Hand-over after the visit to the molecular diagnostics lab

They set up PCR plates by hand, and mix-ups and sore wrists are costing them results. They want an enclosed, single-channel benchtop pipetting robot. We expect to build 300 a year.

**Work**
- Two 96-tube batches (0.2 ml tubes, 9 mm pitch) in one run, with at least 300 fresh tips aboard. Plates and tip racks have the ANSI/SLAS footprint, 127.76 x 85.48 mm.
- Also aboard: at least a dozen 1.5 or 2 ml tubes, a dozen loose 0.2 ml tubes and one 5 ml mixing tube.
- Doses from 1 to 200 µl, in ordinary conductive filter tips that take up to 30 N to seat. Used tips leave for the lab's own waste box untouched by hand.
- Liquid levels vary, and nobody will type them in. The robot must find the surface.
- Crossing the whole deck: 2 s at most.

**Place**
- Bench space 650 mm wide and 700 mm deep, plugs included. No higher than 500 mm shut. Wall cabinets hang 950 mm above the bench, and the robot must open fully under them.
- 50 kg at most, for a two-person lift.
- 100 to 240 V mains; the robot itself may draw 250 W at 230 V. A laptop runs it over USB or nine-pin RS-232.

**Cleanliness and safety**
- Clean air over open tubes, and stray DNA destroyed between runs without wiping. Staff must be shielded from whatever does that.
- Opening the enclosure stops all motion. It opens and closes with one hand, 50 N at most, and stays where it is left.
- Liquid spilt on top must not reach mains parts.

We are a typical instrument maker: own assembly, test and a general machine shop, with outside suppliers for castings, mouldings, sheet work, plastics forming, extrusions, springs, electronics, finishing and catalogue motion parts.

# The design

**What has to fit on the deck**

Three racks hold 288 tips, so 300 tips means four racks. With two tube plates that makes six standard footprints, plus loose tubes and a place to drop tips. I lay the six out as two columns of three rows. The loose tubes go in two blocks to the left, and the tip ejector stands at the rear left. Three columns of two rows would save depth, but each column adds 134 mm. This layout is 550 mm wide over the waste outlet's rim, so a third column would make it 684 against a limit of 650.

The tip must travel from x = -206 at the ejector to +116 at the last well, and from y = -206 to +50. I give it 330 by 270 mm.

**An arm from behind**

A fixed tip over a deck that moves in y would be stiff. But the rails on the deck are 281 mm deep and would have to move 256, and the rear bay takes 241: 778 mm, over the 700 allowed. It would also shake open tubes. A bridge on two side rails puts guides beside the labware and needs them parallel. I choose a cantilevered arm on one guide behind a bulkhead, reaching through a window. The head rides on the arm's left side, and the deck stays open from the front.

The load that matters is 30 N upward when a tip is seated. The tip racks go in the two rear rows and the tube plates in front, so the furthest racked tip is at y = -107, about 220 mm from the X guide. That makes 30 x 0.22 = 6.6 N m. Across a 20 mm rail it is about 330 N, on a preloaded block rated in kilonewtons.

The arm is a sawn 6063 channel with an 8 mm web, open to the left for the head's guide. An open section twists. With the tip about 100 mm from the section's shear centre and 187 mm of free beam, the twist is 30 x 100 x 187 / (26,000 x 17,100) = 0.0013 rad, which lifts the tip by 0.13 mm. By then the pipettor's nose is already in the tip, so I accept the open channel.

**Four axes**

- **X.** At 300 mm/s a 4 mm screw would turn at 4,500 rpm, too fast for a stepper. A belt on a 50-tooth pulley feeds 100 mm a turn. Arm and head are about 4 kg; reaching speed in 0.1 s takes 4 x 3 = 12 N. The NEMA 23 motor gives 36 N running.
- **Y.** The head, about 1.5 kg, takes 4.5 N. A NEMA 17 on a 20-tooth pulley gives 33 N. Seating a tip rolls the 12 mm guide with 30 x 0.081 = 2.4 N m, about a tenth of what such a block carries.
- **Z.** A NEMA 17 with a Tr8x4 screw gives 80 N. Stripping takes 30 N plus the slide's weight, under 15 N. Below 50% efficiency a screw locks itself; I assume 45%, so whether the slide stays up without power is to be tested. If not, it needs a brake. Travel is 100 mm; a fitted tip reaches the deck after 84.
- **Piston.** A 3 mm piston displaces 7.07 µl per millimetre, so 200 µl takes 28.3 mm, and 35 mm of stroke leaves 47 µl for blow-out. On a 1 mm lead, 1 µl is 28 full steps. A 5 mm piston would leave 10 steps; a 2 mm one would need 64 mm of stroke and a taller head.

The piston runs through a fixed O-ring in an acetal barrel. Its head floats 0.25 mm each way in the yoke, so only the seal centres it, and a ball plunger takes out the backlash. The stainless cone below is the level-sensing electrode. The acetal insulates it, and the piston stops 2.4 mm short of it.

**Getting rid of tips**

A powered sleeve on the pipettor would add a motor, mass and leads to the moving head. A fixed forked lip needs only the axes I have: the tip goes down beside the lip, moves under it, and the cone rises. Two posts carry that pull to the deck, so the moulded chute carries none of it. The tip slides out to the left on a 33 degree ramp.

**Clean air, UV and the hood**

A blower pushes room air through two H14 filters and three slots in the bulkhead. An 8 W UV-C tube at the top rear deals with stray DNA. Tinted acrylic stops UV-C, so the leaks to close are the seams. A shelf in the hood's foot laps 14 mm over the flat of the deck's front edge, the chute's rim laps behind its notch, and the chute's roof is shut but for the tip shaft.

The hood hinges at the top rear. Friction gas springs pass 28 mm from the hinge when it is shut, and should hold it wherever it is left from about 2 degrees up. A metal skeleton carries their force to the hinges; the plastic carries only its own weight and the hand's pull. Two reed switches in series cut the lamp's relays and tell the processor, which brakes the axes within an estimated 29 ms. A gate in the step lines then shuts as well.

**Making 300 a year**

Frame plates are laser-cut 6061, drilled in jigs and dowelled where the axes depend on them. Mechanism parts are mostly milled or turned, and carry pins that the guides are pushed against before their screws are tightened. Flat-developing covers are ABS sheet bent hot over forms; the lips on their rear edge are routed from the same 4 mm sheet and bonded on, and the gutters' downpipes are milled from ABS bar. The fascia curves two ways round the finger recess, so it is vacuum formed. Only the chute and the handle cup are moulded: one has a passage over a ramp, the other is a deep cup cut to the hood's bow. Guides, motors, belts, springs, filters and the 24 V supply are bought.

**Cables**

Two 7 mm cables leave the head in a loop with 350 mm free. Behind the bulkhead they roll in a U with 300 and 320 mm free, and the arm's motor cable rolls outside them with 340. These lengths are marked at assembly, because a short loop pulls taut at the stops and a long one touches something.

**Order of assembly**

Base, feet, posts and side frames come first, then the ledge, the X drive and the deck with its fittings. The arm, bulkhead, chute and head follow. The rear bay slides in from behind as one unit, then lamp, springs, fascia, hood and covers. For new filters the rear panel, with the downpipes bonded to it, and the fan cover come off.

**Check against the brief**

- Width 550 mm of 650: met, with 100 left for the waste box. Depth 638 mm over the downpipes. The plugs sit between these, where the mains switch reaches 631 and leaves 69 for plugs and the bends of their leads: to be tested with the lab's own leads, and angled plugs fitted if they need more. Height 458 mm of 500 shut, about 862 of 950 open at 85 degrees: met.
- Mass 41 kg of 50: met on my budget; the first machine gets weighed.
- 384 tips, 192 tubes in plates, twenty 1.5 ml places (sixteen of them also meant for 2 ml), sixteen loose 0.2 ml and one 5 ml: met, all within reach.
- 200 µl takes 28.3 of 35 mm: met. Accuracy at 1 µl and level sensing: to be tested.
- 30 N seating: the Z drive gives 80 N, and the guides carry about a tenth of their rating or less: met.
- Used tips into the lab's box, untouched by hand: the path is there; stripping and sliding are to be tested. The box must be under 100 mm high and wide, which the lab has yet to confirm.
- Crossing: 330 / 300 + 0.1 = 1.2 s of 2: met.
- Power: the supply takes 100 to 240 V, and with 150 W of output it draws under 250 W at any efficiency above 60%: met. USB and RS-232: met.
- Air cleanliness, DNA destruction and scattered UV: to be tested. No straight ray leaves the shut machine.
- Stop on opening: designed in, but not shown yet. How far the hood lifts before the reed switches open is to be worked out; timing to be tested. Hand force, estimated at 14 N to open and 42 N to close, and staying where it is left: to be tested.
- Spills: gutters under the top panel's side seams drain through the rear panel into two downpipes, which pass beside the sockets and end below them, 30 mm above the bench. The seam behind the hood has no gutter and drips in front of the partition; the mains wiring lies behind it. Over a flat rear edge liquid would fall on the mains switch and plugs, so a lip 8 mm high runs along the whole edge and on round the side covers' corners. Water that meets plastic at 90 degrees lies 2 x 2.7 x sin 45 = 3.8 mm deep before it spreads, so with the sides open it leaves by the gutters or over the sides. A sudden pour can surge higher: all this is to be tested with water.
- 300 a year: the processes suit about six a week; the hours of machining and assembly are still to be worked out.

Weak spots that stay open:
- The head's cable loop may hang only 2 mm above racked tips; check it on the first machine, and raise the arm's saddle if it comes closer.
- At the left stop the head cover is 2 mm from a spring anchor, so the buffers are hard urethane, 90 Shore A. Their squeeze at full speed is to be worked out; if it nears 2 mm, the left one must be set further in.
- The axes have no encoders, so a lost step shows only at homing and could put a sample in the wrong tube. The software must check the home barriers at every tip change.
- The window has no bellows; if swabs find DNA behind it, it needs one. There is no separate stop button; the risk assessment must show that the hood is enough, or one is added.
- Acrylic can craze under alcohol, so the hood needs a mild detergent. If the lab can't agree to that, it needs another sheet, such as PETG.

design.py (build123d, millimetres) builds the pieces and their assembly, and ends with product, the parts list, where each made piece names the folder of its shop programs. Its other words: bodies: what moves as one, the first standing still; joins: how the copies of a body hold; joints: a tree, each at 0 in the pose drawn; stops: copies that meet at the end of a range; loops: pins that close a linkage; couples: gears, screws, belts and cables; cables: drawn only; order: each copy with the way it comes from, and how far; show: about six seconds of the product at work; yearly: how many are made in a year; spec: the ratings, loads, sizes and flows of such a product; drives: what moves each axis; tools: tool points with their payload. Part 1 of 5:

FILE: design.py
"""Enclosed single-channel benchtop pipetting robot: a cantilevered X-Y-Z arm with an air-displacement pipettor under a tinted hood."""

import functools
import math

from build123d import *


ADD, CUT, KEEP = Mode.ADD, Mode.SUBTRACT, Mode.INTERSECT
UP, DOWN, RIGHT, LEFT, BACK, FORE = (0, 0, 1), (0, 0, -1), (1, 0, 0), (-1, 0, 0), (0, 1, 0), (0, -1, 0)
SIDES = (-1, 1)

# ---- Stock and threads
FOIL, LEAF_T, LIGHT, THIN, SHEET, HEAVY, STRIP_T, SIDE_ARM_T = 0.3, 0.46, 0.91, 1.21, 1.52, 1.9, 3.04, 3.42
P3, P4, P5, P6, P8 = 4.76, 6.35, 7.94, 9.53, 12.7  # plate of 3, 4, 5, 6 and 8 sixteenths
PITCH = {2: 0.4, 2.5: 0.45, 3: 0.5, 4: 0.7, 5: 0.8, 6: 1.0}
CLEAR = {2: 2.4, 2.5: 2.9, 3: 3.4, 4: 4.5, 5: 5.5, 6: 6.6}
CLINCH = {3: (4.2, 6.3, 1.5), 4: (5.4, 7.9, 2)}  # self-clinching nuts: hole, body, height
CAP_HEAD = {2: 3.8, 2.5: 4.5, 3: 5.5, 4: 7, 5: 8.5, 6: 10}
KEY = {2: 1.5, 2.5: 2, 3: 2.5, 4: 3, 5: 4, 6: 5}
SUNK_HEAD = 2.24  # times the thread, ISO 10642
PRESS, SLIP = -0.02, 0.02  # reamed holes, over a dowel's size
DOWEL_SLOT = 6  # the second dowel of a pair stands in a slot this long, which points at the first

# ---- Skin
HALF, TOP, UNDER, FRONT, REAR, CORNER, WALL = 270, 450, 24, -315, 315, 42, 4
BOW_R = 920
BOW_Y, BOW_Z = FRONT + BOW_R, (TOP + UNDER) / 2
INNER = HALF - WALL
SILL_Z, HOOD_Z = 99.5, 100.5
HOOD_REAR, COVER_FRONT, SEAM_R, CHUTE_SEAM_R = 94, 97, 50, 8  # the seam between them lets the hood's rear edge swing past the top covers
BLUE_REAR, CHEEK_TOP, CHEEK_R, NOSE_R = 46, 232, 50, BOW_R - 52
LINER_T, LINER_LAP, LINER_GRIP = 3, 12, 38
LINER_X, LINER_Z = INNER - LINER_T, TOP - WALL - LINER_T
HATCH_HALF, FLANGE_X, COVER_GAP = 175, 198, 0.5
FASCIA_Y, FASCIA_LEAN, FASCIA_R, DRAFT = -252, 11.6, 5, 1.1  # the seam behind the fascia at sill height, its lean, its edges' radius, and the draft of deep walls
GRIP_HALF, GRIP_TOP, GRIP_FLOOR, GRIP_R, GRIP_BACK, CUP_WALL = 75, 178, 60, 22, -280, 3
BORDER, BORDER_Z, CUP_FRONT, TAPER = 24, HOOD_Z + 1, -313.5, 0.6  # TAPER: the cup's draft
BAR_D, BAR_Y, BAR_Z = 17.46, -295.5, 124  # 11/16 bar
BAR_HALF = round(GRIP_HALF - (BAR_Y + BAR_D / 2 - CUP_FRONT) * math.tan(math.radians(TAPER)), 2)
LAMP_X, LAMP_Z = 214, 76
FOOT_D, FOOT_X, FOOT_YS, PAD_H = 25.4, 210, (-222, 195), 3
BOSS = 16  # bonded cover boss
FRONT_BLEND = 2  # round the edge of the hood's front
TRAP_Z = 109.5  # the light trap's underside
GUTTER_X, GUTTER_W, GUTTER_H, GUTTER_FRONT, GUTTER_GROOVE, GUTTER_DAM = HATCH_HALF + COVER_GAP / 2, 34, 12.7, COVER_FRONT + 2, (14, 10), 2  # groove: width and depth
LIP_H, LIP_FOOT, PIPE_W, PIPE_FOOT = 8, TOP - 26, 20, 30  # the lip on the covers' rear edge and where it ends on their corners; the gutters' downpipes end below the sockets

# ---- Frame, behind the covers
BASE_Z = UNDER + WALL
BASE_TOP, BASE_FRONT = BASE_Z + P6, -266
BAY = 225  # half the width between the side frames, which is also the window's
FRAME_OUT, FRAME_MID = BAY + P6, BAY + P6 / 2
FRAME_FRONT, FRAME_REAR, FRAME_FOOT, FRAME_TOP = -245, 309, 28.8, 444
POST_D, PARTITION_Y, PARTITION_FOOT, FLANGE = 12.7, 195, 45, 20
PARTITION_BACK = PARTITION_Y + HEAVY

# ---- Deck
DECK, DECK_HALF, DECK_FRONT, DECK_REAR, DECK_BEVEL = 108, 247, -269, 73.5, 2.5
DECK_UNDER = DECK - P5
BULKHEAD_Y, BULKHEAD_TOP, LEDGE_Z, WINDOW_TOP = 74, 432, 130, 272
BULKHEAD_BACK = BULKHEAD_Y + SHEET
SLOT_Z, SLOT_L, SLOT_W, SLOT_PITCH = 335, 112, 7, 133
PLATE_L, PLATE_W, PLATE_R, WELL_PITCH = 127.76, 85.48, 3.2, 9  # ANSI/SLAS microplate footprint
NEST_PLAY, ROW_PITCH, ROW_Y = 0.4, 90, -208
RAIL_H, RAIL_FRONT, RAIL_REAR, MID_RAIL, RAIL_IN, RAIL_OUT, TAB = 8, -216, 65, 3, 131.4, 141, 10
ROWS = [ROW_Y + k * ROW_PITCH for k in range(3)]
COLUMN_X = MID_RAIL + PLATE_L / 2
LEAF_AT, LEAF_L, LEAF_H, LEAF_SEAT, LEAF_PRELOAD, LEAF_EYE = 10, 26, 5, 2.8, 0.5, 4
LEAF_CREST, FLARE_L, FLARE_ANGLE = 7, 3, 30  # the crest's upper edge leans back, and leads a plate in
TEACH_HOLE = (0, -164)  # in the middle rail; the cone is taught on it
HOLDER_H, HOLDER_POST, HOLDER_POST_D = 46, (58.5, 37), 6.35
HOLDER_POSTS = [(i * HOLDER_POST[0], j * HOLDER_POST[1]) for i in SIDES for j in SIDES]
ROW_A_PIN = (4.3 - PLATE_L / 2, 31)  # flush in the upper frame; it marks row A
RACK_T, TIP_L, TIP_GRIP, TIP_SHOULDER, TIP_CLEAR = 3, 55, 7, 3, 5  # a tip rack's tray has the microplate's footprint; the tips hang in it by their shoulders
RACKED_TOP = DECK + HOLDER_H + RACK_T + TIP_SHOULDER + TIP_GRIP
CLIP_L, CLIP_HOLES, CLIP_BACK, CLIP_NOSE, CLIP_PRELOAD = 36, [(-3.5, -6), (-3.5, 6)], 2.7, 1.6, 0.5  # from the frame's edge
STOP_EAR, STOP_PLAY, STOP_HOOK, STOP_SCREWS = 9, 0.15, (20, 3.5, 30), [(26 * s, -P4 / 2) for s in SIDES]  # the hook's width, length and slope
ADAPTER_H = 12
PCR_SEAT, PCR_TAPER, PCR_DEPTH = (5.6, 4), 17, 11  # 0.2 ml PCR tube: its cone of 17 degrees lies in the well's
PCR_CONE = (PCR_SEAT[0] - PCR_SEAT[1]) / 2 / math.tan(math.radians(PCR_TAPER / 2))
MICRO_WELL = [(11, 18), (5.6, 23)]  # 1.5 or 2 ml tube, 10.8 across: the step centres a conical tube's point and carries a flat base
MIX_WELL, MIX_LEAD_IN = (16.3, 22), 0.5  # 5 ml flat-base tube, 16 across
BLOCK_X, BLOCK_W, BLOCK_H, REAGENT_Y, REAGENT_L, MIX_Y, MIX_L = -176.5, 57, 24, -138.5, 155, -32, 56
REAGENT_PINS, MIX_PINS, PIN_D, PIN_OUT = [(8, -54), (8, 54)], [(-19, 0), (19, 0)], 6, 13
CHUTE_X, CHUTE_FRONT, CHUTE_REAR, CHUTE_TOP, CHUTE_WALL = -180, -2, 68.5, 170, 3
RAMP_ANGLE, RAMP_TOP = 33, 154  # steep enough for a tip to skid on its point, and low enough for a tip that is still on the cone
CHUTE_ROOF, TRAY_DEPTH = 3.6, 6  # the roof is shut but for the ejector's shaft, so that the UV lamp can't shine out
BEZEL_OUT, BEZEL_IN, BEZEL_Y, BEZEL_TOP, BEZEL_EDGE = -280, -258, (-12, 94), 166, 1.5
BEZEL_BACK, BEZEL_LAP = 4, 6  # its back laps behind the notch in the hood's cheek, and keeps the UV light in
EJECTOR_X, EJECTOR_Y, EJECTOR_FOOT, EJECTOR_STEP, EJECTOR_TOP = (-243, -185), (34, 66), CHUTE_TOP + 0.2, 206, 216
STRIP_AT, LIP_END, DIP_X, FORK_Z, FORK_W = (-206, 50), -200.5, -196, 210, 6.35  # the tip goes down at DIP_X, beside the lip, and is stripped under it
SHAFT_X, SHAFT_W, GATE_SILL = (-211, -191.5), 9.53, 189  # it comes in from the right over the sill, and drops down the shaft
EJECTOR_POST_D, POST_SPREAD, POST_SPIGOT, EJECTOR_SEAT = 6.35, 10, 4, 195  # two posts take the stripping force to the deck

ARM_X, TIP_OFFSET, TIP_Y, CONE_Z = -82, 72, -93, 240
TIP_X = ARM_X - TIP_OFFSET
ARM_RANGE, TIP_Y_RANGE, Z_TRAVEL, P_TRAVEL, HOOD_OPEN = (-138, 192), (-218, 52), 100, 35, 85

# ---- X axis
X_PLATE_Y, X_PLATE_Z, X_RAIL_Z, X_RAIL_L = 121, (110, 230), 213, 440
X_PLATE_BACK = X_PLATE_Y + P8
X_BLOCK_X, X_BLOCK_Y, X_BLOCK_L, X_BLOCK_HOLES = -27, 93, 69.1, 32
X_PULLEY_X, X_PULLEY_Z, X_PULLEY_D, X_TEETH, X_BELT_Y = 193, 167, 31.3, 50, (105, 114)
BELT_T, BELT_PITCH, BELT_GRIP, SHAFT_FLAT = 1.4, 2, 1.1, 0.5  # BELT_GRIP: the belt's thickness under its clamp
X_MOTOR_Y = X_PLATE_BACK - 6
X_JAW_Z = X_PULLEY_Z + X_PULLEY_D / 2 + BELT_T
X_CLAMP = (-23, 101)
CARRIAGE_X, CARRIAGE_Y = -50, X_BLOCK_Y - P8
CARRIAGE_MID = X_BLOCK_Y - P8 / 2
X_BUFFER_L, X_BUFFER_STUD, X_BUFFER_TIP = 10, 20, ARM_RANGE[1] + X_BLOCK_X + X_BLOCK_L / 2  # the buffers are set by their studs and locked by nuts
X_HOME, X_VANE, X_VANE_Z, X_STEM = -176, (-58, -20), (135, 145), (-48, -33)  # the tip homes clear of the ejector, and the vane stays in the barrier from there to the left stop
AXLE_JOURNAL, AXLE_RELIEF, AXLE_STUD = 10, 1.85, 13.5
IDLER_SPACER_L = X_PLATE_Y - X_BELT_Y[1] - 0.5

# ---- Arm, about its own middle
ARM_HALF, ARM_FOOT, ARM_TOP, ARM_FRONT, CAP_T, SPIGOT = 22.5, RACKED_TOP + TIP_CLEAR, 256, -236.5, 6.5, 1.7
BEAM_HALF, BEAM_TOP, BEAM_FRONT = ARM_HALF - SHEET, ARM_TOP - SHEET, ARM_FRONT + CAP_T
WEB_X, FLOOR_Z, ROOF_Z = 13, ARM_FOOT + 4, 248.5  # the channel's inside
ARM_COVER_REAR, ARM_LIP_Z = 75, 236
Y_RAIL_Z, Y_RAIL_L, Y_RAIL_MID, Y_BLOCK_L, Y_BLOCK_AHEAD = 208, 307, -74, 34.6, 9  # the block stays on the rail with either bumper squeezed
Y_IDLER_Y, Y_MOTOR_Y, Y_PULLEY_D, Y_TEETH, Y_BELT_Z = -216, 118, 12.2, 20, (238.5, 244.5)
Y_JAW_X, Y_CLAMP, Y_FIN_X = -Y_PULLEY_D / 2 - BELT_T, (10, 234.5), -7
Y_MOTOR_Z = BEAM_TOP + P3
Y_SLOT, Y_COLLAR_D = (5, 5.56), 11  # travel and width: the idler's axle slides in it to tension the belt
CLAMP_W, CLAMP_T, CLAMP_HOLES = 14, 4, (-4, 4)
CABLE_D, SADDLE_L, SADDLE_ROOF = 7, 10, 2.5
LOOP_SADDLE, ROOT_SADDLE, HEAD_SADDLE, BAY_SADDLE = (-26, ARM_FOOT + 12), (66, 235.5), (-38, 300), (0, 160)
TALL_SADDLE, FLAT_SADDLE = (CABLE_D, 2 * CABLE_D - 0.6, 7.5), (2 * CABLE_D, CABLE_D - 0.4, 10.5)  # slot width, slot depth, screws to each side
TAIL_SADDLE = (-6, 152)  # under the motor plate's tail: it holds the loop cables clear of the X plate
HOME_GROOVE, HOME_LEAD_X, HOME_LEAD_HOLE = (2.38, 2.6), 10.5, 3.8  # the Y home barrier's lead rises in a groove of this width and depth, behind the rail's end
HOME_LEAD = (HOME_LEAD_X, CARRIAGE_Y + HOME_GROOVE[1] - 1.1)
TIE_REACH, TIE_RISE, TIE_FOOT = 8, 3.5, 2  # P-clip: from its screw and its seat to the cable
ARM_TIE, BAY_TIE, HEAD_TIE, TIE_SPACER_L, TIE_W = (-18.5, 154), (0, 127), (20, -1.5), 25, 8
GREY_LOOP_L, BLACK_LOOP_LS = 340, (300, 320)  # high-flex cable, free between the clamps on the arm's tail and on the partition: three loops that roll one inside the other
FREE_LOOP_L = 350  # high-flex cable, free between the saddles on the head and on the arm's side
SLIDE_BIGHT = 39  # the pipettor's leads bow forward: 190 of high-flex lead, laced into one bundle, is free between their two clips
LOOP_TILT = 15  # the arm's saddle lifts its loop over the racked tips, and the Z slide's clip leans its loop forward
TILT_COS, TILT_SIN = math.cos(math.radians(LOOP_TILT)), math.sin(math.radians(LOOP_TILT))

# ---- Head, about the tip's axis
HEAD_X, HEAD_Y, HEAD_TOP, HEAD_KNEE, HEAD_FOOT, HEAD_NOTCH, HEAD_PORT = (-25, 114), (-57, 18), 380, 229, ARM_FOOT, (48.5, 270), (93, 315)
PLATE_X, PLATE_FOOT, PLATE_TOP, PLATE_HEEL = 41, 176, 338, (21, 240)  # the heel reaches back below the top of the bulkhead's window
PLATE_BACK, PLATE_MID, SHELF_TOP = PLATE_X + P4, PLATE_X + P4 / 2, PLATE_TOP + P4
Z_RAIL_Y, Z_RAIL_L, Z_RAIL_MID, Z_BLOCK_Z, Z_FACE_X = 4, 160, 257.5, 76, 31
Z_SCREW, Z_LEAD, Z_SCREW_L = (31, -32), 4, 155
SPACER_L, HEAD_BOARD, HEAD_BOARD_AT, BOARD_T = 45, (68, 62), (-14, 304), 1.6
HEAD_BOARD_X = PLATE_BACK + SPACER_L

# ---- Pipettor, from the cone's end
SLIDE_Z, SLIDE_LEFT, SLIDE_TIE, LEG_X, LEG_TOP = (54, 64), -11, (14, 59), 23.5, 88
P_SCREW_Y, P_LEAD, P_SCREW_L, P_NUT_D, P_NUT_FLANGE = -22, 1, 77, 10, 3.5
GUIDE_Y, GUIDE_D, GUIDE_SEAT, GUIDE_STUD, GUIDE_BUSH = 13.5, 5, 5, 4, (10, 15)
SLIDE_EARTH = (9, -45)
PISTON_D, PISTON_END, BARREL_Z, BARREL_D, YOKE_Z, YOKE_HALF, YOKE_FRONT = 3, 43, (19.3, 81.5), 12, (84, 94), 8, -39  # the piston ends above the cone, which senses the level
PISTON_HEAD, PISTON_SEAT, PISTON_FLOAT = (4.4, 2.5), YOKE_Z[0] + 1.5, 0.25  # the head floats on its seat in the yoke, so that only the seal centres the piston
PISTON_TOP, PISTON_RELIEF = PISTON_SEAT + PISTON_HEAD[1], (2.7, 1.1)
PLUNGER_M, PLUNGER_L, PLUNGER_BALL, PLUNGER_OUT, PLUNGER_THREAD = 6, 8, 3.5, 0.8, 6.7  # its ball holds the head down, and takes out the backlash
SEAL_CORD, SEAL_D, SEAL_L, SEAL_LEAD_IN = 1.5, 5.6, 1.9, (0.5, 30)  # seat of the 3 x 1.5 O-ring, in the barrel's mouth; its wall grips the ring harder than the polished piston does
SEAL_Z = BARREL_Z[1] - SEAL_L
CONE_SEAT, CONE_SEAL, CONE_SEAL_GAP, CONE_SPIGOT = 39.4, (3.5, 1.2), 0.95, (3.4, 1.2)  # the spigot is the face seal's inner wall, and enters the cylinder this far as a pilot
SENSING_LUG = (14, 0.8, 16)  # ring terminal DIN 46234 for M8: diameter, thickness, reach
CONE_D, CONE_TAPER, CONE_NOSE, CONE_BORE, CONE_FLANGE, CONE_FLANGE_Z, CYLINDER_D = 4.6, 0.1, (3.4, 1.5), 2.6, 11, 16, 3.5
CONE_M, CONE_THREAD, CONE_TAP, NOSE_D = 8, (20.3, 36.3), 18.6, 6.6  # M8 x 1, two diameters long in the acetal
GLAND_D, GLAND_M, GLAND_BORE, GLAND_TAP, GLAND_HOLE, WAVE_GAP = 15, 10, 9, 12.8, 3.8, 0.7  # M10 x 1
GLAND_FOOT = SLIDE_Z[1] + WAVE_GAP
BARREL_THREAD, BARREL_RELIEF = (66.6, 76), (8.6, 2)

# ---- Hood hinges and struts
HINGE, HINGE_ARC, HINGE_BAR_Y = (125, 438), (32, 44), (50, 80)  # concealed gooseneck
BUSH_FLANGE, BUSH_JOURNAL, BUSH_D, BUSH_RIM = 5.25, 5.2, 8, 12
HINGE_X = BAY - BUSH_FLANGE - P3
STRUT_TOP, STRUT_LOW, STRUT_TUBE, EYE_T = (86, 358), (-60, 210), 157, 5
STRUT_NOTCH = (236.5, (330, 385))  # in the bulkhead's corners, from this x outward
SIDE_ARM_X, SIDE_ARM_W, SIDE_ARM_Y, SIDE_ARM_TOP = LINER_X - SIDE_ARM_T, 30, 64, 406  # steel, from the spring's eye to the knee under the hinge bar
KNEE_Y, KNEE_T, KNEE_TOE, KNEE_FOOT, KNEE_CORNER = (50, 72), 9, 185, 360, 21
PAD_X = SIDE_ARM_X - 1  # a washer stands the eye off
STRUT_X = PAD_X - BUSH_FLANGE - BUSH_JOURNAL / 2
ANCHOR_X, ANCHOR_LEG, ANCHOR_Y, ANCHOR_Z = STRUT_X - BUSH_JOURNAL / 2 - BUSH_FLANGE, 237, 54, (383, 404)
REST_Y, REST_T, REST_HALF, MAGNET_X, MAGNET = -234, 10, 18, 234.5, (10, 5)
BUMPER_H, HOOD_PAD, HOOD_PAD_AT = 2, (12, 3), (240, REST_Y - 11.5)

# ---- Rear bay
AIR_HALF, AIR_H, AIR_Y, AIR_WINDOW, GASKET_T, GASKET_W = 203, 114, 82.5, (381, 26), 10, 9
FAN_COVER_HALF, FAN_COVER_Y, BLOWER_Z, BLOWER_L, BLOWER_HOLES = 143, 254, 360, 38, 71.5
FILTER_X, FILTER, FILTER_EAR = 75, (130, 90, 45), 50
SUPPLY_AT, BALLAST_AT, CONTROLLER_AT, CONTROLLER, STANDOFF_L = (115, 105), (125, 215), (-97, 174), (170, 110), 12
SUPPLY_PLATE, CONTROLLER_Y = (190, 40), PARTITION_Y + STANDOFF_L
GROMMETS, GROMMET_D, RISER_Y = [(46, 282), (-115, 100), (128, 282)], 28, 177  # fixed cables rise behind the sweep of the arm's tail
EARTH_STUDS = {"inlet": (208, 174), "rear panel": (184, 174), "supply": (160, 174), "base": (10, 60), "deck": (-20, 60)}
PANEL_EARTH, BASE_EARTH, DECK_EARTH, LOCK_WASHER_T, LUG_T = (205, 140), (10, 240), (-212, 24), 0.5, 0.5
PORT_Z, PANEL_BACK = 85, FRAME_REAR + SHEET
PORTS = {"Mains inlet": ([125], (28, 32, 45), 40), "Mains outlet": ([40], (32, 25, 24), 40),
         "USB socket": ([-50], (13, 12, 22), 26), "Accessory socket": ([-85, -117, -149], (14, 14, 16), 23)}  # places, body, screw pitch; all lie between the gutters' spouts
SWITCH_X, SERIAL_X = 82, -12
DSUB_CUT, DSUB_SHELL, DSUB_BODY, DSUB_FLANGE, DSUB_PITCH = (20.5, 11.4), (16.3, 7.9, 6.1), (19.3, 10.7, 9), (30.8, 12.5, 0.9), 25  # D-sub 9, IEC 60807 shell E, mounted from inside
JACK_D, JACK_PITCH, JACK_HEX, JACK_STUD, JACK_INSERT = 2.845, 0.635, (4.75, 4.8), 5, 4  # 4-40 UNC jack posts
UV_Y, UV_Z, UV_L, UV_HALF, UV_ROOF = 50, 407, 288, 170, 428
SENSOR_HOLES, SENSOR_FOOT = 9.5, 3.1
LAMP_LEAD, SLEEVE_D, LEDGE_GROMMET, LEDGE_GROMMET_D = (UV_L / 2 + 18, UV_Z + 11.5), 7, (-180, 98), 12

# ---- Sockets on the two boards, about each board's middle
PLUG_H = 7
PLUGS = {"supply": (-77, -30), "ballast": (-77, -8), "blower": (-77, 8), "X motor": (-77, 28),
         "head motors": (-50, 47), "head signals": (-24, 47), "arm": (16, 47), "serial": (35, 47), "USB": (51, 47),
         "interlock": (-60, -47), "X home": (14, -47), "hood": (28, -47), "status": (40, -47),
         "accessory 1": (77, -24), "accessory 2": (77, 0), "accessory 3": (77, 24)}
HEAD_PLUGS = {"Z motor": (12, 25), "Z home": (6, 13), "P motor": (-14, 25), "P home": (-24, 3), "cone": (-24, -14)}
LOOP_PLUGS = {"head motors": (-14, -16), "head signals": (-14, 6)}

ARM, HEAD, SLIDE = Pos(ARM_X, 0, 0), Pos(TIP_X, TIP_Y, 0), Pos(TIP_X, TIP_Y, CONE_Z)
Y_CAR, FIXED = Pos(ARM_X, TIP_Y + Y_BLOCK_AHEAD, 0), Pos(0, 0, 0)


def square(a, b, across, along=None):
    """Four points of a screw pattern about (a, b)."""
    return [(a + i * across / 2, b + j * (along or across) / 2) for i in SIDES for j in SIDES]


def at_x(x, points):
    return [(x, y, z) for y, z in points]


def at_y(y, points):
    return [(x, y, z) for x, z in points]


def at_z(z, points):
    return [(x, y, z) for x, y in points]


def bow(z, inset=0):
    """The y of the bowed front at height z."""
    return BOW_Y - math.sqrt((BOW_R - inset) ** 2 - (z - BOW_Z) ** 2)


# ---- Hole patterns that two pieces share
FEET = [(s * FOOT_X, y) for s in SIDES for y in FOOT_YS]
BASE_EDGE = [(y, 33.5) for y in (-200, -50, 100, 280)]
DECK_POSTS = [(x, -258) for x in (-136, 0, 136)]
DECK_YS = (-232, -90, 52)
DECK_EDGE = [(s * FRAME_MID, y) for s in SIDES for y in DECK_YS]
LEDGE_POSTS = [(s * 149, 103) for s in SIDES]
COVER_YS, COVER_X = (-160, 40, 260), 212
COVER_SCREWS = [(s * COVER_X, y) for s in SIDES for y in COVER_YS]
FASCIA_SCREWS = [(x, -244) for x in (-180, -70, 70, 180)]
X_PLATE_EDGE = [(X_PLATE_Y + P8 / 2, z) for z in (120, 223)]
PARTITION_EDGE = [(PARTITION_Y + 12, z) for z in (80, 250, 400)]
BULKHEAD_Z, KICK_Z, ANCHOR_ZS, REAR_ZS = 326, 119, (389, 398), (70, 410)
SIDE_BOSSES = [(s * (INNER - BOSS / 2), z) for s in SIDES for z in (120, 370)]
HATCH_BOSSES = [(s * 120, TOP - WALL - BOSS / 2) for s in SIDES]
REAR_SCREWS = [(s * FRAME_MID, z) for s in SIDES for z in REAR_ZS] + SIDE_BOSSES + HATCH_BOSSES
REED_AT, REED_HOLES = (-228, 93), (-10, 10)
X_BUFFER = (100, X_RAIL_Z)
MID_RAIL_SCREWS = [(0, y) for y in (-211.8, -120, 60.8)]
SIDE_RAIL_YS = (-211.8, -75, 60.8)
SIDE_RAIL_X = (RAIL_IN + RAIL_OUT) / 2
RAIL_SCREWS = MID_RAIL_SCREWS + [(s * SIDE_RAIL_X, y) for s in SIDES for y in SIDE_RAIL_YS]
LEAF_SCREWS = {s: [(row + LEAF_AT + (LEAF_EYE if s > 0 else LEAF_L - LEAF_EYE), DECK + RAIL_H / 2) for row in ROWS] for s in SIDES}
BLOCK_PINS = [(BLOCK_X + x, REAGENT_Y + y) for x, y in REAGENT_PINS] + [(BLOCK_X + x, MIX_Y + y) for x, y in MIX_PINS]
CHUTE_SCREWS = [(CHUTE_X + 5, y) for y in (14, 56)]
EJECTOR_POSTS = [(STRIP_AT[0], STRIP_AT[1] + s * POST_SPREAD) for s in SIDES]
NESTS = [(s * COLUMN_X, row + PLATE_W / 2) for row in ROWS for s in SIDES]
X_RAIL_HOLES = [(x, X_RAIL_Z) for x in range(-210, 211, 60)]
X_MOTOR_HOLES = square(X_PULLEY_X, X_PULLEY_Z, 47.14)  # NEMA 23
X_BLOCK_SCREWS = square(X_BLOCK_X, X_RAIL_Z, X_BLOCK_HOLES)
X_CLAMP_SCREWS = [(X_CLAMP[0] + u, X_CLAMP[1]) for u in CLAMP_HOLES]
X_FLAG_SCREWS = [(x, 183) for x in (-44, -37)]
X_SENSOR = (X_HOME + TIP_OFFSET + X_VANE[0], X_BLOCK_Y + THIN / 2)
ROOT_SCREWS = [(CARRIAGE_MID, z) for z in (197, 223)]
Y_RAIL_SCREWS = [(Y_RAIL_MID + 25 * k - 137.5, Y_RAIL_Z) for k in (0, 2, 4, 6, 8, 11)]
ARM_COVER_SCREWS = [(-212 + 66 * k, 197) for k in range(4)]
CAP_SCREW = (ARM_FRONT + CAP_T / 2, 214)
Y_PLATE_SCREWS = [(-15.5, CARRIAGE_MID), (17, CARRIAGE_MID)]
Y_MOTOR_HOLES = square(0, Y_MOTOR_Y, 31)  # NEMA 17
Y_SENSOR = (Y_FIN_X, 70)
CAP_LUG_L, CAP_LUG_SCREWS = 12, [(x, BEAM_FRONT + 6.5) for x in (-12, 6)]
Y_BLOCK_SCREWS = square(0, Y_RAIL_Z, 15, 20)
Y_CLAMP_SCREWS = [(Y_CLAMP[0] + u, Y_CLAMP[1]) for u in CLAMP_HOLES]
HEAD_SCREWS = [(y, z) for y in (-4.5, 16) for z in (208, 226)]
HEAD_COVER_SCREWS = [(PLATE_MID, z) for z in (183, 298)]
Z_RAIL_SCREWS = [(Z_RAIL_Y, Z_RAIL_MID + 20 * k - 70) for k in (0, 2, 4, 7)]
Z_BUFFER = (13, CONE_Z - Z_TRAVEL + Z_BLOCK_Z - 24)
SHELF_SCREWS = [(PLATE_MID, y) for y in (-3, 12)]
Z_MOTOR_HOLES = square(*Z_SCREW, 31)  # NEMA 17
Z_SENSOR = (LEG_X - THIN / 2, -11)
Z_BLOCK_SCREWS = square(Z_RAIL_Y, Z_BLOCK_Z, 15, 16)
Z_NUT_SCREWS = [(Z_SCREW[0], Z_SCREW[1] + 8 * s) for s in SIDES]
Z_FLAG_SCREWS = [(Z_RAIL_Y + 3 * s, Z_BLOCK_Z) for s in SIDES]
P_MOTOR_HOLES = square(0, P_SCREW_Y, 23)  # NEMA 11
P_NUT_SCREWS = [(0, P_SCREW_Y + 8 * s) for s in SIDES]
P_SENSOR = (0, YOKE_FRONT - THIN / 2)
P_FLAG_SCREWS = [(3.5 * s, 89) for s in SIDES]
HINGE_SCREWS = [(y, LINER_Z - P6 / 2) for y in (55, 75)]
KNEE_MID = sum(KNEE_Y) / 2
KNEE_BAR_SCREWS, KNEE_ARM_SCREWS = [(x, KNEE_MID) for x in (192, 208)], [(KNEE_MID, z) for z in (366, 398)]
LINER_SIDE_SCREWS = [(-30, STRUT_LOW[1]), (48, 226)] + [(SIDE_ARM_Y, z) for z in (280, 345)]
LINER_TOP_SCREWS = [(x, sum(HINGE_BAR_Y) / 2) for x in (-150, 0, 150)]
AIR_BOX_SCREWS, FAN_COVER_SCREWS = (square(0, BLOWER_Z, 2 * half + 20, 70) for half in (AIR_HALF, FAN_COVER_HALF))
BLOWER_SCREWS = square(0, BLOWER_Z, BLOWER_HOLES)
GASKET_WINDOW, GASKET_OUTLINE = ([(i * (AIR_WINDOW[0] / 2 + rim), SLOT_Z + j * (AIR_WINDOW[1] / 2 + rim), 4) for i, j in ((-1, -1), (1, -1), (1, 1), (-1, 1))] for rim in (0, GASKET_W))
FILTER_SCREWS = [(s * FILTER_X, BLOWER_Z + t * FILTER_EAR) for s in SIDES for t in SIDES]
SUPPLY_HOLES, SUPPLY_PLATE_HOLES = 39, 87
SUPPLY_SCREWS, SUPPLY_PLATE_SCREWS = ([(SUPPLY_AT[0] + half * s, SUPPLY_AT[1]) for s in SIDES] for half in (SUPPLY_HOLES, SUPPLY_PLATE_HOLES))
BALLAST_SCREWS = [(BALLAST_AT[0] + 65 * s, BALLAST_AT[1]) for s in SIDES]
CONTROLLER_HOLES = [(i * (CONTROLLER[0] / 2 - 5), j * (CONTROLLER[1] / 2 - 5)) for i in (-1, 0, 1) for j in SIDES]
CONTROLLER_SCREWS = [(CONTROLLER_AT[0] - u, CONTROLLER_AT[1] + v) for u, v in CONTROLLER_HOLES]
PORT_SCREWS = [(x + s * pitch / 2, PORT_Z) for xs, _, pitch in PORTS.values() for x in xs for s in SIDES]
REFLECTOR_SCREWS = [(100 * s, UV_Z - 13) for s in SIDES]
UV_HOLDERS = [(s * (UV_L / 2 + 5), UV_Z - 13) for s in SIDES]

# ---- Dowels, and datum pins that a guide's rail or block is pushed against before its screws are tightened
BASE_DOWELS = [(y, BASE_EDGE[0][1]) for y in (-175, 255)]
X_PLATE_DOWELS = [(X_PLATE_Y + P8 / 2, z) for z in (130, 211)]
ROOT_DOWELS = [(CARRIAGE_MID, z) for z in (184, 210)]
HEAD_DOWELS = [(-4.5, 192), (9, 227)]
SHELF_DOWELS = [(PLATE_MID, y) for y in (-40, 4.5)]
X_RAIL_PINS = [(180 * s, X_RAIL_Z - 12) for s in SIDES]
X_BLOCK_PINS = [(X_BLOCK_X + 11 * s, X_RAIL_Z + 22.5) for s in SIDES]
Y_RAIL_PINS = [(y, Y_RAIL_Z - 7.5) for y in (-195, 45)]
Y_BLOCK_PINS = [(13 * s, Y_RAIL_Z + 15) for s in SIDES]
Z_RAIL_PINS = [(Z_RAIL_Y - 6, z) for z in (183, 322)]
Z_BLOCK_PINS = [(Z_RAIL_Y + 11, z) for z in (60, 80)]


def pair(centre, half, along):
    """Two screw holes, one to each side of a centre, along its first or second coordinate."""
    return [(centre[0] + s * half * (along == 0), centre[1] + s * half * (along == 1)) for s in SIDES]


HEAD_SADDLE_SCREWS, HEAD_BOARD_SCREWS = pair(HEAD_SADDLE, TALL_SADDLE[2], 1), [(15, 278), (15, 318)]
HEAD_SPACERS = HEAD_SADDLE_SCREWS + HEAD_BOARD_SCREWS
TAIL_SADDLE_SCREWS, JACK_POSTS = pair(TAIL_SADDLE, TALL_SADDLE[2], 1), pair((SERIAL_X, PORT_Z), DSUB_PITCH / 2, 0)
BAY_CABLE_SCREWS = pair(BAY_SADDLE, FLAT_SADDLE[2], 1) + [BAY_TIE]
BAY_UNIT_SCREWS = FILTER_SCREWS + FAN_COVER_SCREWS + BALLAST_SCREWS + SUPPLY_PLATE_SCREWS
STRUT_L = math.dist(STRUT_TOP, STRUT_LOW)


def strut_length(angle):
    """From eye to eye, with the hood open by this angle."""
    y, z, a = STRUT_LOW[0] - HINGE[0], STRUT_LOW[1] - HINGE[1], math.radians(angle)
    return math.dist(STRUT_TOP, (HINGE[0] + y * math.cos(a) + z * math.sin(a), HINGE[1] - y * math.sin(a) + z * math.cos(a)))


STRUT_STROKE = strut_length(HOOD_OPEN) - STRUT_L


# ---- Features that many pieces use
def facing(at, way, x_dir=None):
    """The place at a point whose own z runs along way."""
    return Plane(origin=at, z_dir=way, x_dir=x_dir).location


def across(y):
    """A sketch plane in x and z; extrusions from it run forward."""
    return Plane.XZ.offset(-y)


def outline(points, mode=ADD):
    """A closed outline in the open sketch; a third number rounds that corner."""
    face = Face(Wire.make_polygon([p[:2] for p in points]))
    for p in points:
        if len(p) > 2 and p[2]:
            face = face.fillet_2d(p[2], [face.vertices().sort_by_distance(p[:2])[0]])
    add(face if face.normal_at().Z > 0 else -face, mode=mode)


def panel(u, v, r=0, mode=ADD):
    """A rectangle between two spans in the open sketch."""
    outline([(u[0], v[0], r), (u[1], v[0], r), (u[1], v[1], r), (u[0], v[1], r)], mode)


def folded(line, t, r=None):
    """The section of a bent sheet in the open sketch: the metal lies to the left of the line, and bends have the inside radius r."""
    r, line = r or t, [Vector(*p) for p in line]
    ways = [(b - a).normalized() for a, b in zip(line, line[1:])]
    near, far = [], []
    for p, a, b in zip(line, ways[:1] + ways, ways + ways[-1:]):
        turn, q = a.cross(b).Z, p + Vector(-a.Y - b.Y, a.X + b.X) * (t / (1 + a.dot(b)))
        radii = (0, 0) if abs(turn) < 1e-9 else (r + t, r) if turn > 0 else (r, r + t)
        near.append((p.X, p.Y, radii[0]))
        far.append((q.X, q.Y, radii[1]))
    outline(near + far[::-1])


def brick(x, y, z, mode=ADD):
    """A block between three spans."""
    with Locations((min(x), min(y), min(z))):
        Box(abs(x[1] - x[0]), abs(y[1] - y[0]), abs(z[1] - z[0]), align=Align.MIN, mode=mode)


def pegs(points, way, d, length, mode=ADD):
    """Cylinders that stand on the points and run along way."""
    with Locations(*[facing(p, way) for p in points]):
        Cylinder(d / 2, length, align=(Align.CENTER, Align.CENTER, Align.MIN), mode=mode)


def drilled(points, face, d, depth):
    """Holes into the face that looks along `face`."""
    pegs(points, -Vector(face), d, depth, CUT)


def tapped(points, face, m, depth, blind=False):
    drilled(points, face, m, depth)
    if blind:
        drilled(points, face, round(m - PITCH[m], 2), depth + 3 * PITCH[m])


def reamed(points, face, d, depth, pilot=False):
    drilled(points, face, d, depth)
    if pilot:
        drilled(points, face, round(d - 0.2, 1), depth + 1.5)


def counterbored(points, face, m, depth, head):
    drilled(points, face, CLEAR[m], depth)
    drilled(points, face, CAP_HEAD[m] + 1, head)


def countersunk(points, face, m, depth):
    drilled(points, face, CLEAR[m], depth)
    r = SUNK_HEAD * m / 2
    with Locations(*[facing(p, face) for p in points]):
        Cone(m / 2, r, r - m / 2, align=(Align.CENTER, Align.CENTER, Align.MAX), mode=CUT)


def turned(profile):
    """A body of revolution about z, from (radius, z) points."""
    with BuildSketch(Plane.XZ) as section:
        outline(profile)
    revolve(section.sketch, Axis.Z)


def wrapped(zone, inset, t):
    """The part of the body's rounded mantle that lies in a zone, as a sheet bent hot: its cut edges stand square to it."""
    with BuildPart() as mantle:
        with BuildSketch(across(REAR + 20)):
            panel((inset - HALF, HALF - inset), (UNDER + inset, TOP - inset), CORNER - inset)
        extrude(amount=REAR - FRONT + 40)
    for face in mantle.faces().filter_by(lambda f: abs(f.normal_at().Y) < 0.5):
        for patch in (face.intersect(zone) or ShapeList()).faces():
            add(Solid.thicken(patch, -t))


def bowed(zone, inset, t):
    """The same for the bowed front."""
    with BuildLine(Plane.YZ.offset(-HALF - 10)) as arc:
        ThreePointArc((bow(UNDER, inset), UNDER), (FRONT + inset, BOW_Z), (bow(TOP + 10, inset), TOP + 10))
    face = Face.extrude(arc.edge(), (2 * HALF + 20, 0, 0)).intersect(zone).faces()[0]
    add(Solid.thicken(face, t if face.normal_at().Y > 0 else -t))


# ---- Hood
def silver_side(grow):
    """The cheek and band as seen from the side, with their front edge moved out by grow."""
    inset, top, rear = BOW_R - NOSE_R - grow, CHEEK_TOP + grow, BLUE_REAR - grow
    low, knee = (bow(SILL_Z - 10, inset), SILL_Z - 10), (bow(top, inset), top)
    with BuildSketch(Plane.YZ) as side:
        with BuildLine():
            RadiusArc(low, knee, NOSE_R + grow)
            Polyline(knee, (rear, top), (rear, TOP + 5), (REAR, TOP + 5), (REAR, low[1]), low)
        make_face()
        fillet(side.vertices().sort_by_distance(knee)[0], CHEEK_R + grow)
        fillet(side.vertices().sort_by_distance((rear, top))[0], CHEEK_R - grow)
    return side.sketch


def grip_outline(grow, foot, mode=ADD):
    half, top = GRIP_HALF + grow, GRIP_TOP + grow
    outline([(-half, foot), (half, foot), (half, top, GRIP_R + grow), (-half, top, GRIP_R + grow)], mode)


def behind_bow(inset, mode=KEEP):
    with Locations((0, BOW_Y, BOW_Z)):
        Cylinder(BOW_R - inset, 2 * HALF + 40, rotation=(0, 90, 0), mode=mode)


def make_hood_shell():
    with BuildPart() as zone:
        brick((-HALF - 5, HALF + 5), (FRONT - 5, HOOD_REAR), (HOOD_Z, TOP + 4))
        behind_bow(WALL)
        extrude(silver_side(0), amount=HALF + 10, both=True, mode=CUT)
    with BuildPart() as part:
        wrapped(zone.part, 0, WALL)
    return part.part


def front_rim(front):
    """The outer edges of the hood's front, up both sides and across the top."""
    return front.edges().filter_by(lambda e: all(abs(p.Y - bow(p.Z)) < 0.05 for p in (e @ 0, e @ 1)) and e.bounding_box().max.Z > BOW_Z)


def make_hood_front(blend=FRONT_BLEND):
    with BuildPart() as zone:
        with BuildSketch(across(0)):
            outline([(-HALF, HOOD_Z), (HALF, HOOD_Z), (HALF, TOP, CORNER), (-HALF, TOP, CORNER)])
            grip_outline(CUP_WALL, SILL_Z, CUT)
        extrude(amount=5 - FRONT)
    with BuildPart() as part:
        bowed(zone.part, 0, WALL)
        if blend:
            fillet(front_rim(part.part), blend)
    return part.part


def make_hood_border():
    with BuildPart() as zone:
        with BuildSketch(across(0)):
            panel((-INNER + 0.3, INNER - 0.3), (BORDER_Z, BORDER_Z + BORDER))
            grip_outline(BORDER, BORDER_Z)
            grip_outline(CUP_WALL, SILL_Z, CUT)
        extrude(amount=5 - FRONT)
    with BuildPart() as part:
        bowed(zone.part, WALL, LINER_T)
    return part.part


def make_side_border():
    """The border runs on round each corner to the liner."""
    front, rear, top = WALL + LINER_T + 0.3, BOW_R - NOSE_R - LINER_LAP - 0.3, BORDER_Z + BORDER
    with BuildPart() as part:
        with BuildSketch(Plane.YZ):
            outline([(bow(BORDER_Z, front), BORDER_Z), (bow(BORDER_Z, rear), BORDER_Z), (bow(top, rear), top), (bow(top, front), top)])
        extrude(amount=LINER_T)
    return part.part


def make_hood_frame():
    with BuildPart() as zone:
        with BuildSketch(Plane.YZ):
            outline([(FRONT, HOOD_Z), (HOOD_REAR, HOOD_Z, SEAM_R), (HOOD_REAR, TOP + 4), (FRONT, TOP + 4)])
        extrude(amount=HALF + 5, both=True)
        extrude(silver_side(0), amount=HALF + 10, both=True, mode=KEEP)
    with BuildPart() as part:
        wrapped(zone.part, 0, WALL)
        brick((-HALF - 1, -INNER + 1), (BEZEL_Y[0] - 1.5, HOOD_REAR + 1), (SILL_Z, BEZEL_TOP + 1.5), CUT)  # notch for the chute
    return part.part


def make_hood_liner():
    """Laps the butt joint between the tinted shell and the silver frame, which covers its screws."""
    with BuildPart() as zone:
        extrude(silver_side(LINER_LAP), amount=HALF + 5, both=True)
        extrude(silver_side(-LINER_GRIP), amount=HALF + 10, both=True, mode=CUT)
        brick((-HALF, HALF), (FRONT, HOOD_REAR), (DECK + 1, TOP), KEEP)
    with BuildPart() as part:
        wrapped(zone.part, WALL, LINER_T)
        for s in SIDES:
            drilled([(s * INNER, *STRUT_LOW)], (s, 0, 0), 6, LINER_T)  # room for the pivot screw's tip
            countersunk(at_x(s * INNER, LINER_SIDE_SCREWS), (s, 0, 0), 3, LINER_T)
        countersunk(at_z(TOP - WALL, LINER_TOP_SCREWS), UP, 3, LINER_T)
    return part.part


def cup_body(grow):
    """The handle's recess, grown by a wall; it narrows toward its back, and so does its open foot."""
    with BuildPart() as body:
        with BuildSketch(across(CUP_FRONT)):
            grip_outline(grow, HOOD_Z + 0.3)
        extrude(amount=CUP_FRONT - GRIP_BACK - grow, taper=TAPER)
        fillet(body.edges().group_by(Axis.Y)[-1].filter_by(lambda e: e.center().Z > HOOD_Z + 5), 5 + grow)
    return body.part


def make_handle_cup():
    with BuildPart() as part:
        add(cup_body(CUP_WALL))
        behind_bow(0)
        add(cup_body(0), mode=CUT)
        for s in SIDES:
            drilled([(s * (GRIP_HALF + CUP_WALL), BAR_Y, BAR_Z)], (s, 0, 0), CLEAR[4], CUP_WALL + 1)
    return part.part


def make_light_trap():
    """A shelf inside the hood's foot. It laps over the deck's front edge, so that no UV light reaches the seam or the finger recess.."""
    with BuildPart() as part:
        with BuildSketch(Plane.XY.offset(TRAP_Z)):
            panel((-LINER_X, LINER_X), (bow(TRAP_Z, WALL + LINER_T), REST_Y - REST_HALF - 0.3))
        extrude(amount=LINER_T)
        add(cup_body(CUP_WALL), mode=CUT)
    return part.part


def spacer(d, length, m, depth):
    """A round bar along z with a tapped hole in each end."""
    with BuildPart() as part:
        turned([(0, 0), (d / 2 - 0.4, 0), (d / 2, 0.4), (d / 2, length - 0.4), (d / 2 - 0.4, length), (0, length)])
        tapped([(0, 0, 0)], DOWN, m, depth, blind=True)
        tapped([(0, 0, length)], UP, m, depth, blind=True)
    return part.part


def make_handle_bar():
    return spacer(BAR_D, 2 * BAR_HALF, 4, 11)

def make_hinge_bar():
    with BuildPart() as part:
        brick((-HINGE_X, HINGE_X), HINGE_BAR_Y, (LINER_Z - P6, LINER_Z))
        for s in SIDES:
            tapped(at_x(s * HINGE_X, HINGE_SCREWS), (s, 0, 0), 4, 10, blind=True)
            tapped([(s * x, y, LINER_Z) for x, y in KNEE_BAR_SCREWS], UP, 4, P6)
        tapped(at_z(LINER_Z, LINER_TOP_SCREWS), UP, 3, P6)
    return part.part


def make_gooseneck():
    """The hinge arm swings round the top cover's front edge."""
    (y, z), (inner, outer) = HINGE, HINGE_ARC
    with BuildPart() as part:
        with BuildSketch(Plane.YZ):
            with Locations(HINGE):
                Circle(outer)
                Circle(inner, mode=CUT)
            panel((y - outer - 1, y + 6), (z - outer - 1, LINER_Z - 0.2), mode=KEEP)
            panel((y - 6, y + 6), (z - inner - 2, z))
            panel((HINGE_BAR_Y[0], y - inner - 3), (LINER_Z - P6 + 0.2, LINER_Z - 0.2))
            with Locations(HINGE):
                Circle(6.5)
        extrude(amount=P3)
        drilled(at_x(P3, [HINGE]), RIGHT, BUSH_D, P3)
        drilled(at_x(P3, HINGE_SCREWS), RIGHT, CLEAR[4], P3)
    return part.part


def make_pivot_bush():
    r, top = BUSH_D / 2 - 0.03, BUSH_FLANGE + BUSH_JOURNAL
    with BuildPart() as part:
        turned([(0, 0), (BUSH_RIM / 2 - 0.3, 0), (BUSH_RIM / 2, 0.3), (BUSH_RIM / 2, BUSH_FLANGE), (r, BUSH_FLANGE), (r, top - 0.3), (r - 0.3, top), (0, top)])
        drilled([(0, 0, top)], UP, 4.2, top)
    return part.part


def make_side_arm():
    """Behind the silver cheek."""
    (y, z), half = STRUT_LOW, SIDE_ARM_W / 2
    with BuildPart() as part:
        with BuildSketch(Plane.YZ):
            outline([(y - half, z - half, 12), (SIDE_ARM_Y + half, z - half, 20), (SIDE_ARM_Y + half, SIDE_ARM_TOP, 3), (SIDE_ARM_Y - half, SIDE_ARM_TOP, 3),
                     (SIDE_ARM_Y - half, z + half, 30), (y - half, z + half, 12)])
        extrude(amount=SIDE_ARM_T)
        tapped(at_x(0, [STRUT_LOW] + KNEE_ARM_SCREWS), LEFT, 4, SIDE_ARM_T)
        tapped(at_x(0, LINER_SIDE_SCREWS), LEFT, 3, SIDE_ARM_T)
    return part.part


def make_hood_knee():
    """Joins a side arm to the hinge bar."""
    top = LINER_Z - P6
    with BuildPart() as part:
        with BuildSketch(Plane.XZ):
            folded([(SIDE_ARM_X, KNEE_FOOT), (SIDE_ARM_X, top - KNEE_CORNER), (SIDE_ARM_X - KNEE_CORNER, top), (KNEE_TOE, top)], KNEE_T, 7)
        extrude(amount=KNEE_MID - KNEE_Y[0], both=True)
        drilled([(x, 0, top) for x, _ in KNEE_BAR_SCREWS], UP, CLEAR[4], KNEE_T)
        drilled([(SIDE_ARM_X, 0, z) for _, z in KNEE_ARM_SCREWS], RIGHT, CLEAR[4], KNEE_T)
    return part.part


def make_right_strut_anchor():
    """Its leg hangs outboard of the head's way, and reaches back through the bulkhead's notch."""
    (y, z), (low, high), rim = STRUT_TOP, ANCHOR_Z, 9
    with BuildPart() as part:
        with BuildSketch(Plane.YZ.offset(ANCHOR_X)):
            outline([(BULKHEAD_Y, high), (ANCHOR_Y, high, 3), (ANCHOR_Y, low - 8, 6), (y - 6, z - rim, 6), (y + rim, z - rim, 6), (y + rim, z + rim, 6), (BULKHEAD_Y, low - 6, 6.5)])
        extrude(amount=BAY - 1 - ANCHOR_X)
        brick((BAY - 2, ANCHOR_LEG), (ANCHOR_Y - 1, y + 2 * rim), (z - 2 * rim, low), CUT)
        tapped([(ANCHOR_X, y, z)], RIGHT, 4, ANCHOR_X - ANCHOR_LEG)
        counterbored([(FRAME_MID, ANCHOR_Y, z) for z in ANCHOR_ZS], FORE, 4, BULKHEAD_Y - ANCHOR_Y, BULKHEAD_Y - ANCHOR_Y - 10)
    return part.part


def make_left_strut_anchor():
    with BuildPart() as part:
        mirror(make_right_strut_anchor(), Plane.YZ)
    return part.part


def make_hood_rest():
    """Bonded into the hood's corner; it lands on the deck and carries the hood switch's magnet."""
    with BuildPart() as part:
        with BuildSketch():
            outline([(-8, -REST_HALF, 3), (LINER_X - MAGNET_X, -REST_HALF), (LINER_X - MAGNET_X, REST_HALF), (-8, REST_HALF, 3)])
        extrude(amount=REST_T)
        drilled([(0, 0, 0)], DOWN, MAGNET[0] + 0.1, MAGNET[1])
    return part.part


# ---- Fixed covers
def fascia_seam(z):
    return FASCIA_Y + (SILL_Z - z) * math.tan(math.radians(FASCIA_LEAN))


def fascia_body(inset, rear):
    """The fascia as a solid; with inset = WALL it is the forming tool. The underside is level, and the other sides have draft."""
    slope = math.tan(math.radians(DRAFT))
    with BuildPart() as body:
        for y in (rear, FRONT):
            half, top = HALF - inset - (FASCIA_Y - y) * slope, SILL_Z - inset - (FASCIA_Y - y) * 2 * slope
            with BuildSketch(across(y)):
                outline([(-half, UNDER + inset, CORNER - inset), (half, UNDER + inset, CORNER - inset), (half, top, FASCIA_R + 2 - inset), (-half, top, FASCIA_R + 2 - inset)])
        loft(ruled=True)
        behind_bow(inset)
        with BuildPart(mode=CUT) as recess:
            for y in (GRIP_BACK + 3 + inset, FRONT):
                grow = inset + (y - bow(SILL_Z)) * -3 * slope
                with BuildSketch(across(y)):
                    panel((-GRIP_HALF - grow, GRIP_HALF + grow), (GRIP_FLOOR - grow, 2 * SILL_Z), GRIP_R + inset)
            loft(ruled=True)
            fillet(recess.edges().group_by(Axis.Y)[-1], FASCIA_R + inset)
        on_bow = lambda e: e.bounding_box().max.Y < GRIP_BACK - 5 and abs(e.center().Y - bow(e.center().Z, inset)) < 0.3
        on_top = lambda e: abs(e.center().X) < GRIP_HALF + 1 + inset and e.bounding_box().min.Z > SILL_Z - 3 - inset and e.center().Y < GRIP_BACK + 4 + inset
        fillet(body.edges().filter_by(lambda e: on_bow(e) or on_top(e)), FASCIA_R - inset)
    return body.part


def fascia_trim():
    """The plane of the fascia's rear edge, looking back."""
    a = math.radians(FASCIA_LEAN)
    return Plane(origin=(0, FASCIA_Y - 0.3, SILL_Z), x_dir=LEFT, z_dir=(0, math.cos(a), math.sin(a)))


LAMP_AT = Vector(LAMP_X, bow(LAMP_Z), LAMP_Z)
LAMP_WAY = Vector(0, LAMP_AT.Y - BOW_Y, LAMP_Z - BOW_Z).normalized()
POST_NOTCH = (300, 12.7, 14.5, -1)  # in the fascia's top wall, under the deck: length, width, depth and middle


def make_fascia():
    with BuildPart() as part:
        add(fascia_body(0, FASCIA_Y + 25))
        add(fascia_body(WALL, FASCIA_Y + 30), mode=CUT)
        split(bisect_by=fascia_trim(), keep=Keep.BOTTOM)
        with BuildSketch(fascia_trim()):
            with Locations((0, POST_NOTCH[3])):
                SlotCenterToCenter(*POST_NOTCH[:2])
        extrude(amount=-POST_NOTCH[2], mode=CUT)
        drilled(at_z(UNDER, FASCIA_SCREWS), DOWN, CLEAR[4], WALL)
        drilled([LAMP_AT + LAMP_WAY], LAMP_WAY, 3.1, WALL + 2)
    return part.part


def side_cover(s, seam_r):
    with BuildPart() as zone:
        with BuildSketch(Plane.YZ):
            outline([(fascia_seam(SILL_Z) + 0.3, SILL_Z), (COVER_FRONT, SILL_Z, seam_r), (COVER_FRONT, TOP + 4), (REAR, TOP + 4), (REAR, UNDER - 4), (fascia_seam(UNDER - 4) + 0.3, UNDER - 4)])
        extrude(amount=s * (HALF + 5))
        brick((0, s * (HATCH_HALF + COVER_GAP)), (FRONT, REAR + 1), (BOW_Z, TOP + 5), CUT)
        brick((0, s * FLANGE_X), (FRONT, REAR + 1), (0, BOW_Z), CUT)
    with BuildPart() as part:
        wrapped(zone.part, 0, WALL)
        reach = FOOT_X + FOOT_D / 2 + 1
        with BuildSketch():  # notches for the feet
            panel((0, s * reach), (FRONT, FOOT_YS[0] + 14), 6)
            panel((0, s * reach), (FOOT_YS[1] - 14, FOOT_YS[1] + 14), 6)
        extrude(amount=BASE_Z + 1, mode=CUT)
        drilled([(s * COVER_X, y, UNDER) for y in COVER_YS], DOWN, CLEAR[4], WALL)
    return part.part


def make_right_cover():
    return side_cover(1, SEAM_R + 1)


def make_left_cover():
    return side_cover(-1, CHUTE_SEAM_R - 4)


def sill(seam_r):
    """The side cover's return, which closes on deck and bulkhead."""
    with BuildPart() as part:
        with BuildSketch(Plane.YZ):
            folded([(COVER_FRONT, TOP - CORNER), (COVER_FRONT, SILL_Z), (FASCIA_Y + 1.5, SILL_Z)], WALL, seam_r)
        extrude(amount=INNER - DECK_HALF - COVER_GAP)
    return part.part


def make_right_sill():
    return sill(SEAM_R + 1)


def make_left_sill():
    return sill(CHUTE_SEAM_R - 4)


def make_hatch():
    with BuildPart() as part:
        with BuildSketch(Plane.XY.offset(TOP)):
            panel((-HATCH_HALF, HATCH_HALF), (COVER_FRONT, REAR), 1)
        extrude(amount=-WALL)
    return part.part


def make_gutter():
    """Bonded under a side edge of the top panel, it laps under the side cover, and leads what is spilt on the seam out through the rear panel.."""
    width, depth = GUTTER_GROOVE
    with BuildPart() as part:
        brick((-GUTTER_W / 2, GUTTER_W / 2), (GUTTER_FRONT, REAR), (-GUTTER_H, 0))
        with BuildSketch():
            outline([(-width / 2, REAR + 1), (-width / 2, GUTTER_FRONT + GUTTER_DAM, 5), (width / 2, GUTTER_FRONT + GUTTER_DAM, 5), (width / 2, REAR + 1)])
        extrude(amount=-depth, mode=CUT)
    return part.part


def make_top_lip():
    """Bonded on the top panel's rear edge, it keeps a spill off the mains switch and plugs."""
    with BuildPart() as part:
        brick((-HATCH_HALF, HATCH_HALF), (REAR - WALL, REAR), (TOP, TOP + LIP_H))
    return part.part


def make_side_lip():
    """Carries the lip on over a side cover and round its corner, no wider than the cover; about its own middle plane."""
    start = HATCH_HALF + COVER_GAP
    with BuildPart() as part:
        with BuildSketch(Plane.XZ):
            outline([(start, TOP - CORNER + 3), (HALF, TOP - CORNER + 3), (HALF, TOP + LIP_H, CORNER), (start, TOP + LIP_H)])
            outline([(start - 1, TOP - 70), (HALF, TOP - 70), (HALF, TOP, CORNER), (start - 1, TOP)], CUT)
            panel((start - 1, HALF + 1), (TOP - 70, LIP_FOOT), mode=CUT)
        extrude(amount=WALL / 2, both=True)
    return part.part


def make_downpipe():
    """Bonded to the rear panel's outer face, at y = 0, which closes its groove. Its head stands behind the gutter's mouth."""
    width, depth = GUTTER_GROOVE
    with BuildPart() as part:
        brick((-PIPE_W / 2, PIPE_W / 2), (0, GUTTER_H), (PIPE_FOOT, TOP))
        brick((-width / 2, width / 2), (-1, depth), (PIPE_FOOT - 1, TOP - WALL), CUT)
        brick((-PIPE_W, PIPE_W), (-1, REAR - PANEL_BACK + 0.3), (TOP - WALL - GUTTER_H - 0.3, TOP + 1), CUT)
    return part.part


def make_cover_boss():
    with BuildPart() as part:
        Box(BOSS, BOSS, BOSS, align=(Align.CENTER, Align.CENTER, Align.MAX))
        drilled([(0, 0, 0)], UP, 5, 9)  # for a heat-set insert
    return part.part


def d_shape(width, height, r, at=(0, 0), mode=ADD):
    """A D-sub's outline in the open sketch: its sides lean 10 degrees, and it is this wide over its upper corners."""
    (x, y), lean = at, math.radians(10)
    top = width / 2 + r * (math.tan(math.pi / 4 + lean / 2) - 1)
    low = top - height * math.tan(lean)
    outline([(x - low, y - height / 2, r), (x + low, y - height / 2, r), (x + top, y + height / 2, r), (x - top, y + height / 2, r)], mode)


def make_rear_panel():
    """Ports and vents."""
    with BuildPart() as part:
        with BuildSketch(across(PANEL_BACK)):
            panel((-INNER + 0.3, INNER - 0.3), (BASE_Z + 0.3, TOP - WALL - 0.3), CORNER - WALL)
            for z in (BLOWER_Z, 200):
                with Locations((0, z)):
                    with GridLocations(14, 0, 21, 1):
                        SlotOverall(60, 4, rotation=90, mode=CUT)
            for xs, (w, h, _), _ in PORTS.values():
                with Locations(*[(x, PORT_Z) for x in xs]):
                    Rectangle(w + 0.4, h + 0.4, mode=CUT)
            with Locations((SWITCH_X, PORT_Z)):
                Rectangle(12.8, 19.1, mode=CUT)
            d_shape(*DSUB_CUT, 3.4, (SERIAL_X, PORT_Z), CUT)
            with Locations((SERIAL_X, PORT_Z)):
                SlotCenterToCenter(DSUB_PITCH, 3.2, mode=CUT)
            with Locations(*[(s * GUTTER_X, TOP - WALL) for s in SIDES]):
                Rectangle(GUTTER_W + 0.6, 2 * GUTTER_H + 0.6, mode=CUT)
        extrude(amount=SHEET)
        drilled(at_y(PANEL_BACK, REAR_SCREWS), BACK, CLEAR[4], SHEET)
        drilled(at_y(PANEL_BACK, PORT_SCREWS), BACK, CLEAR[3], SHEET)
        drilled(at_y(PANEL_BACK, [PANEL_EARTH]), BACK, 4, SHEET)  # for a clinch stud
    return part.part


def make_foot():
    r, h = FOOT_D / 2, BASE_Z - PAD_H
    with BuildPart() as part:
        turned([(0, 0), (r - 1, 0), (r, 1), (r, h - 0.4), (r - 0.4, h), (0, h)])
        tapped([(0, 0, h)], UP, 6, 14, blind=True)
    return part.part


# ---- Frame and deck
def make_base():
    with BuildPart() as part:
        with BuildSketch(Plane.XY.offset(BASE_Z)):
            panel((-BAY, BAY), (BASE_FRONT, FRAME_REAR - 1), 3)
        extrude(amount=P6)
        drilled(at_z(BASE_TOP, FEET), UP, CLEAR[6], P6)
        countersunk(at_z(BASE_Z, DECK_POSTS + LEDGE_POSTS), DOWN, 4, P6)
        tapped(at_z(BASE_Z, COVER_SCREWS + FASCIA_SCREWS + [BASE_EARTH]), DOWN, 4, P6)
        for s in SIDES:
            tapped(at_x(s * BAY, BASE_EDGE), (s, 0, 0), 4, 9, blind=True)
            reamed(at_x(s * BAY, BASE_DOWELS), (s, 0, 0), 4 + PRESS, 10)
    return part.part
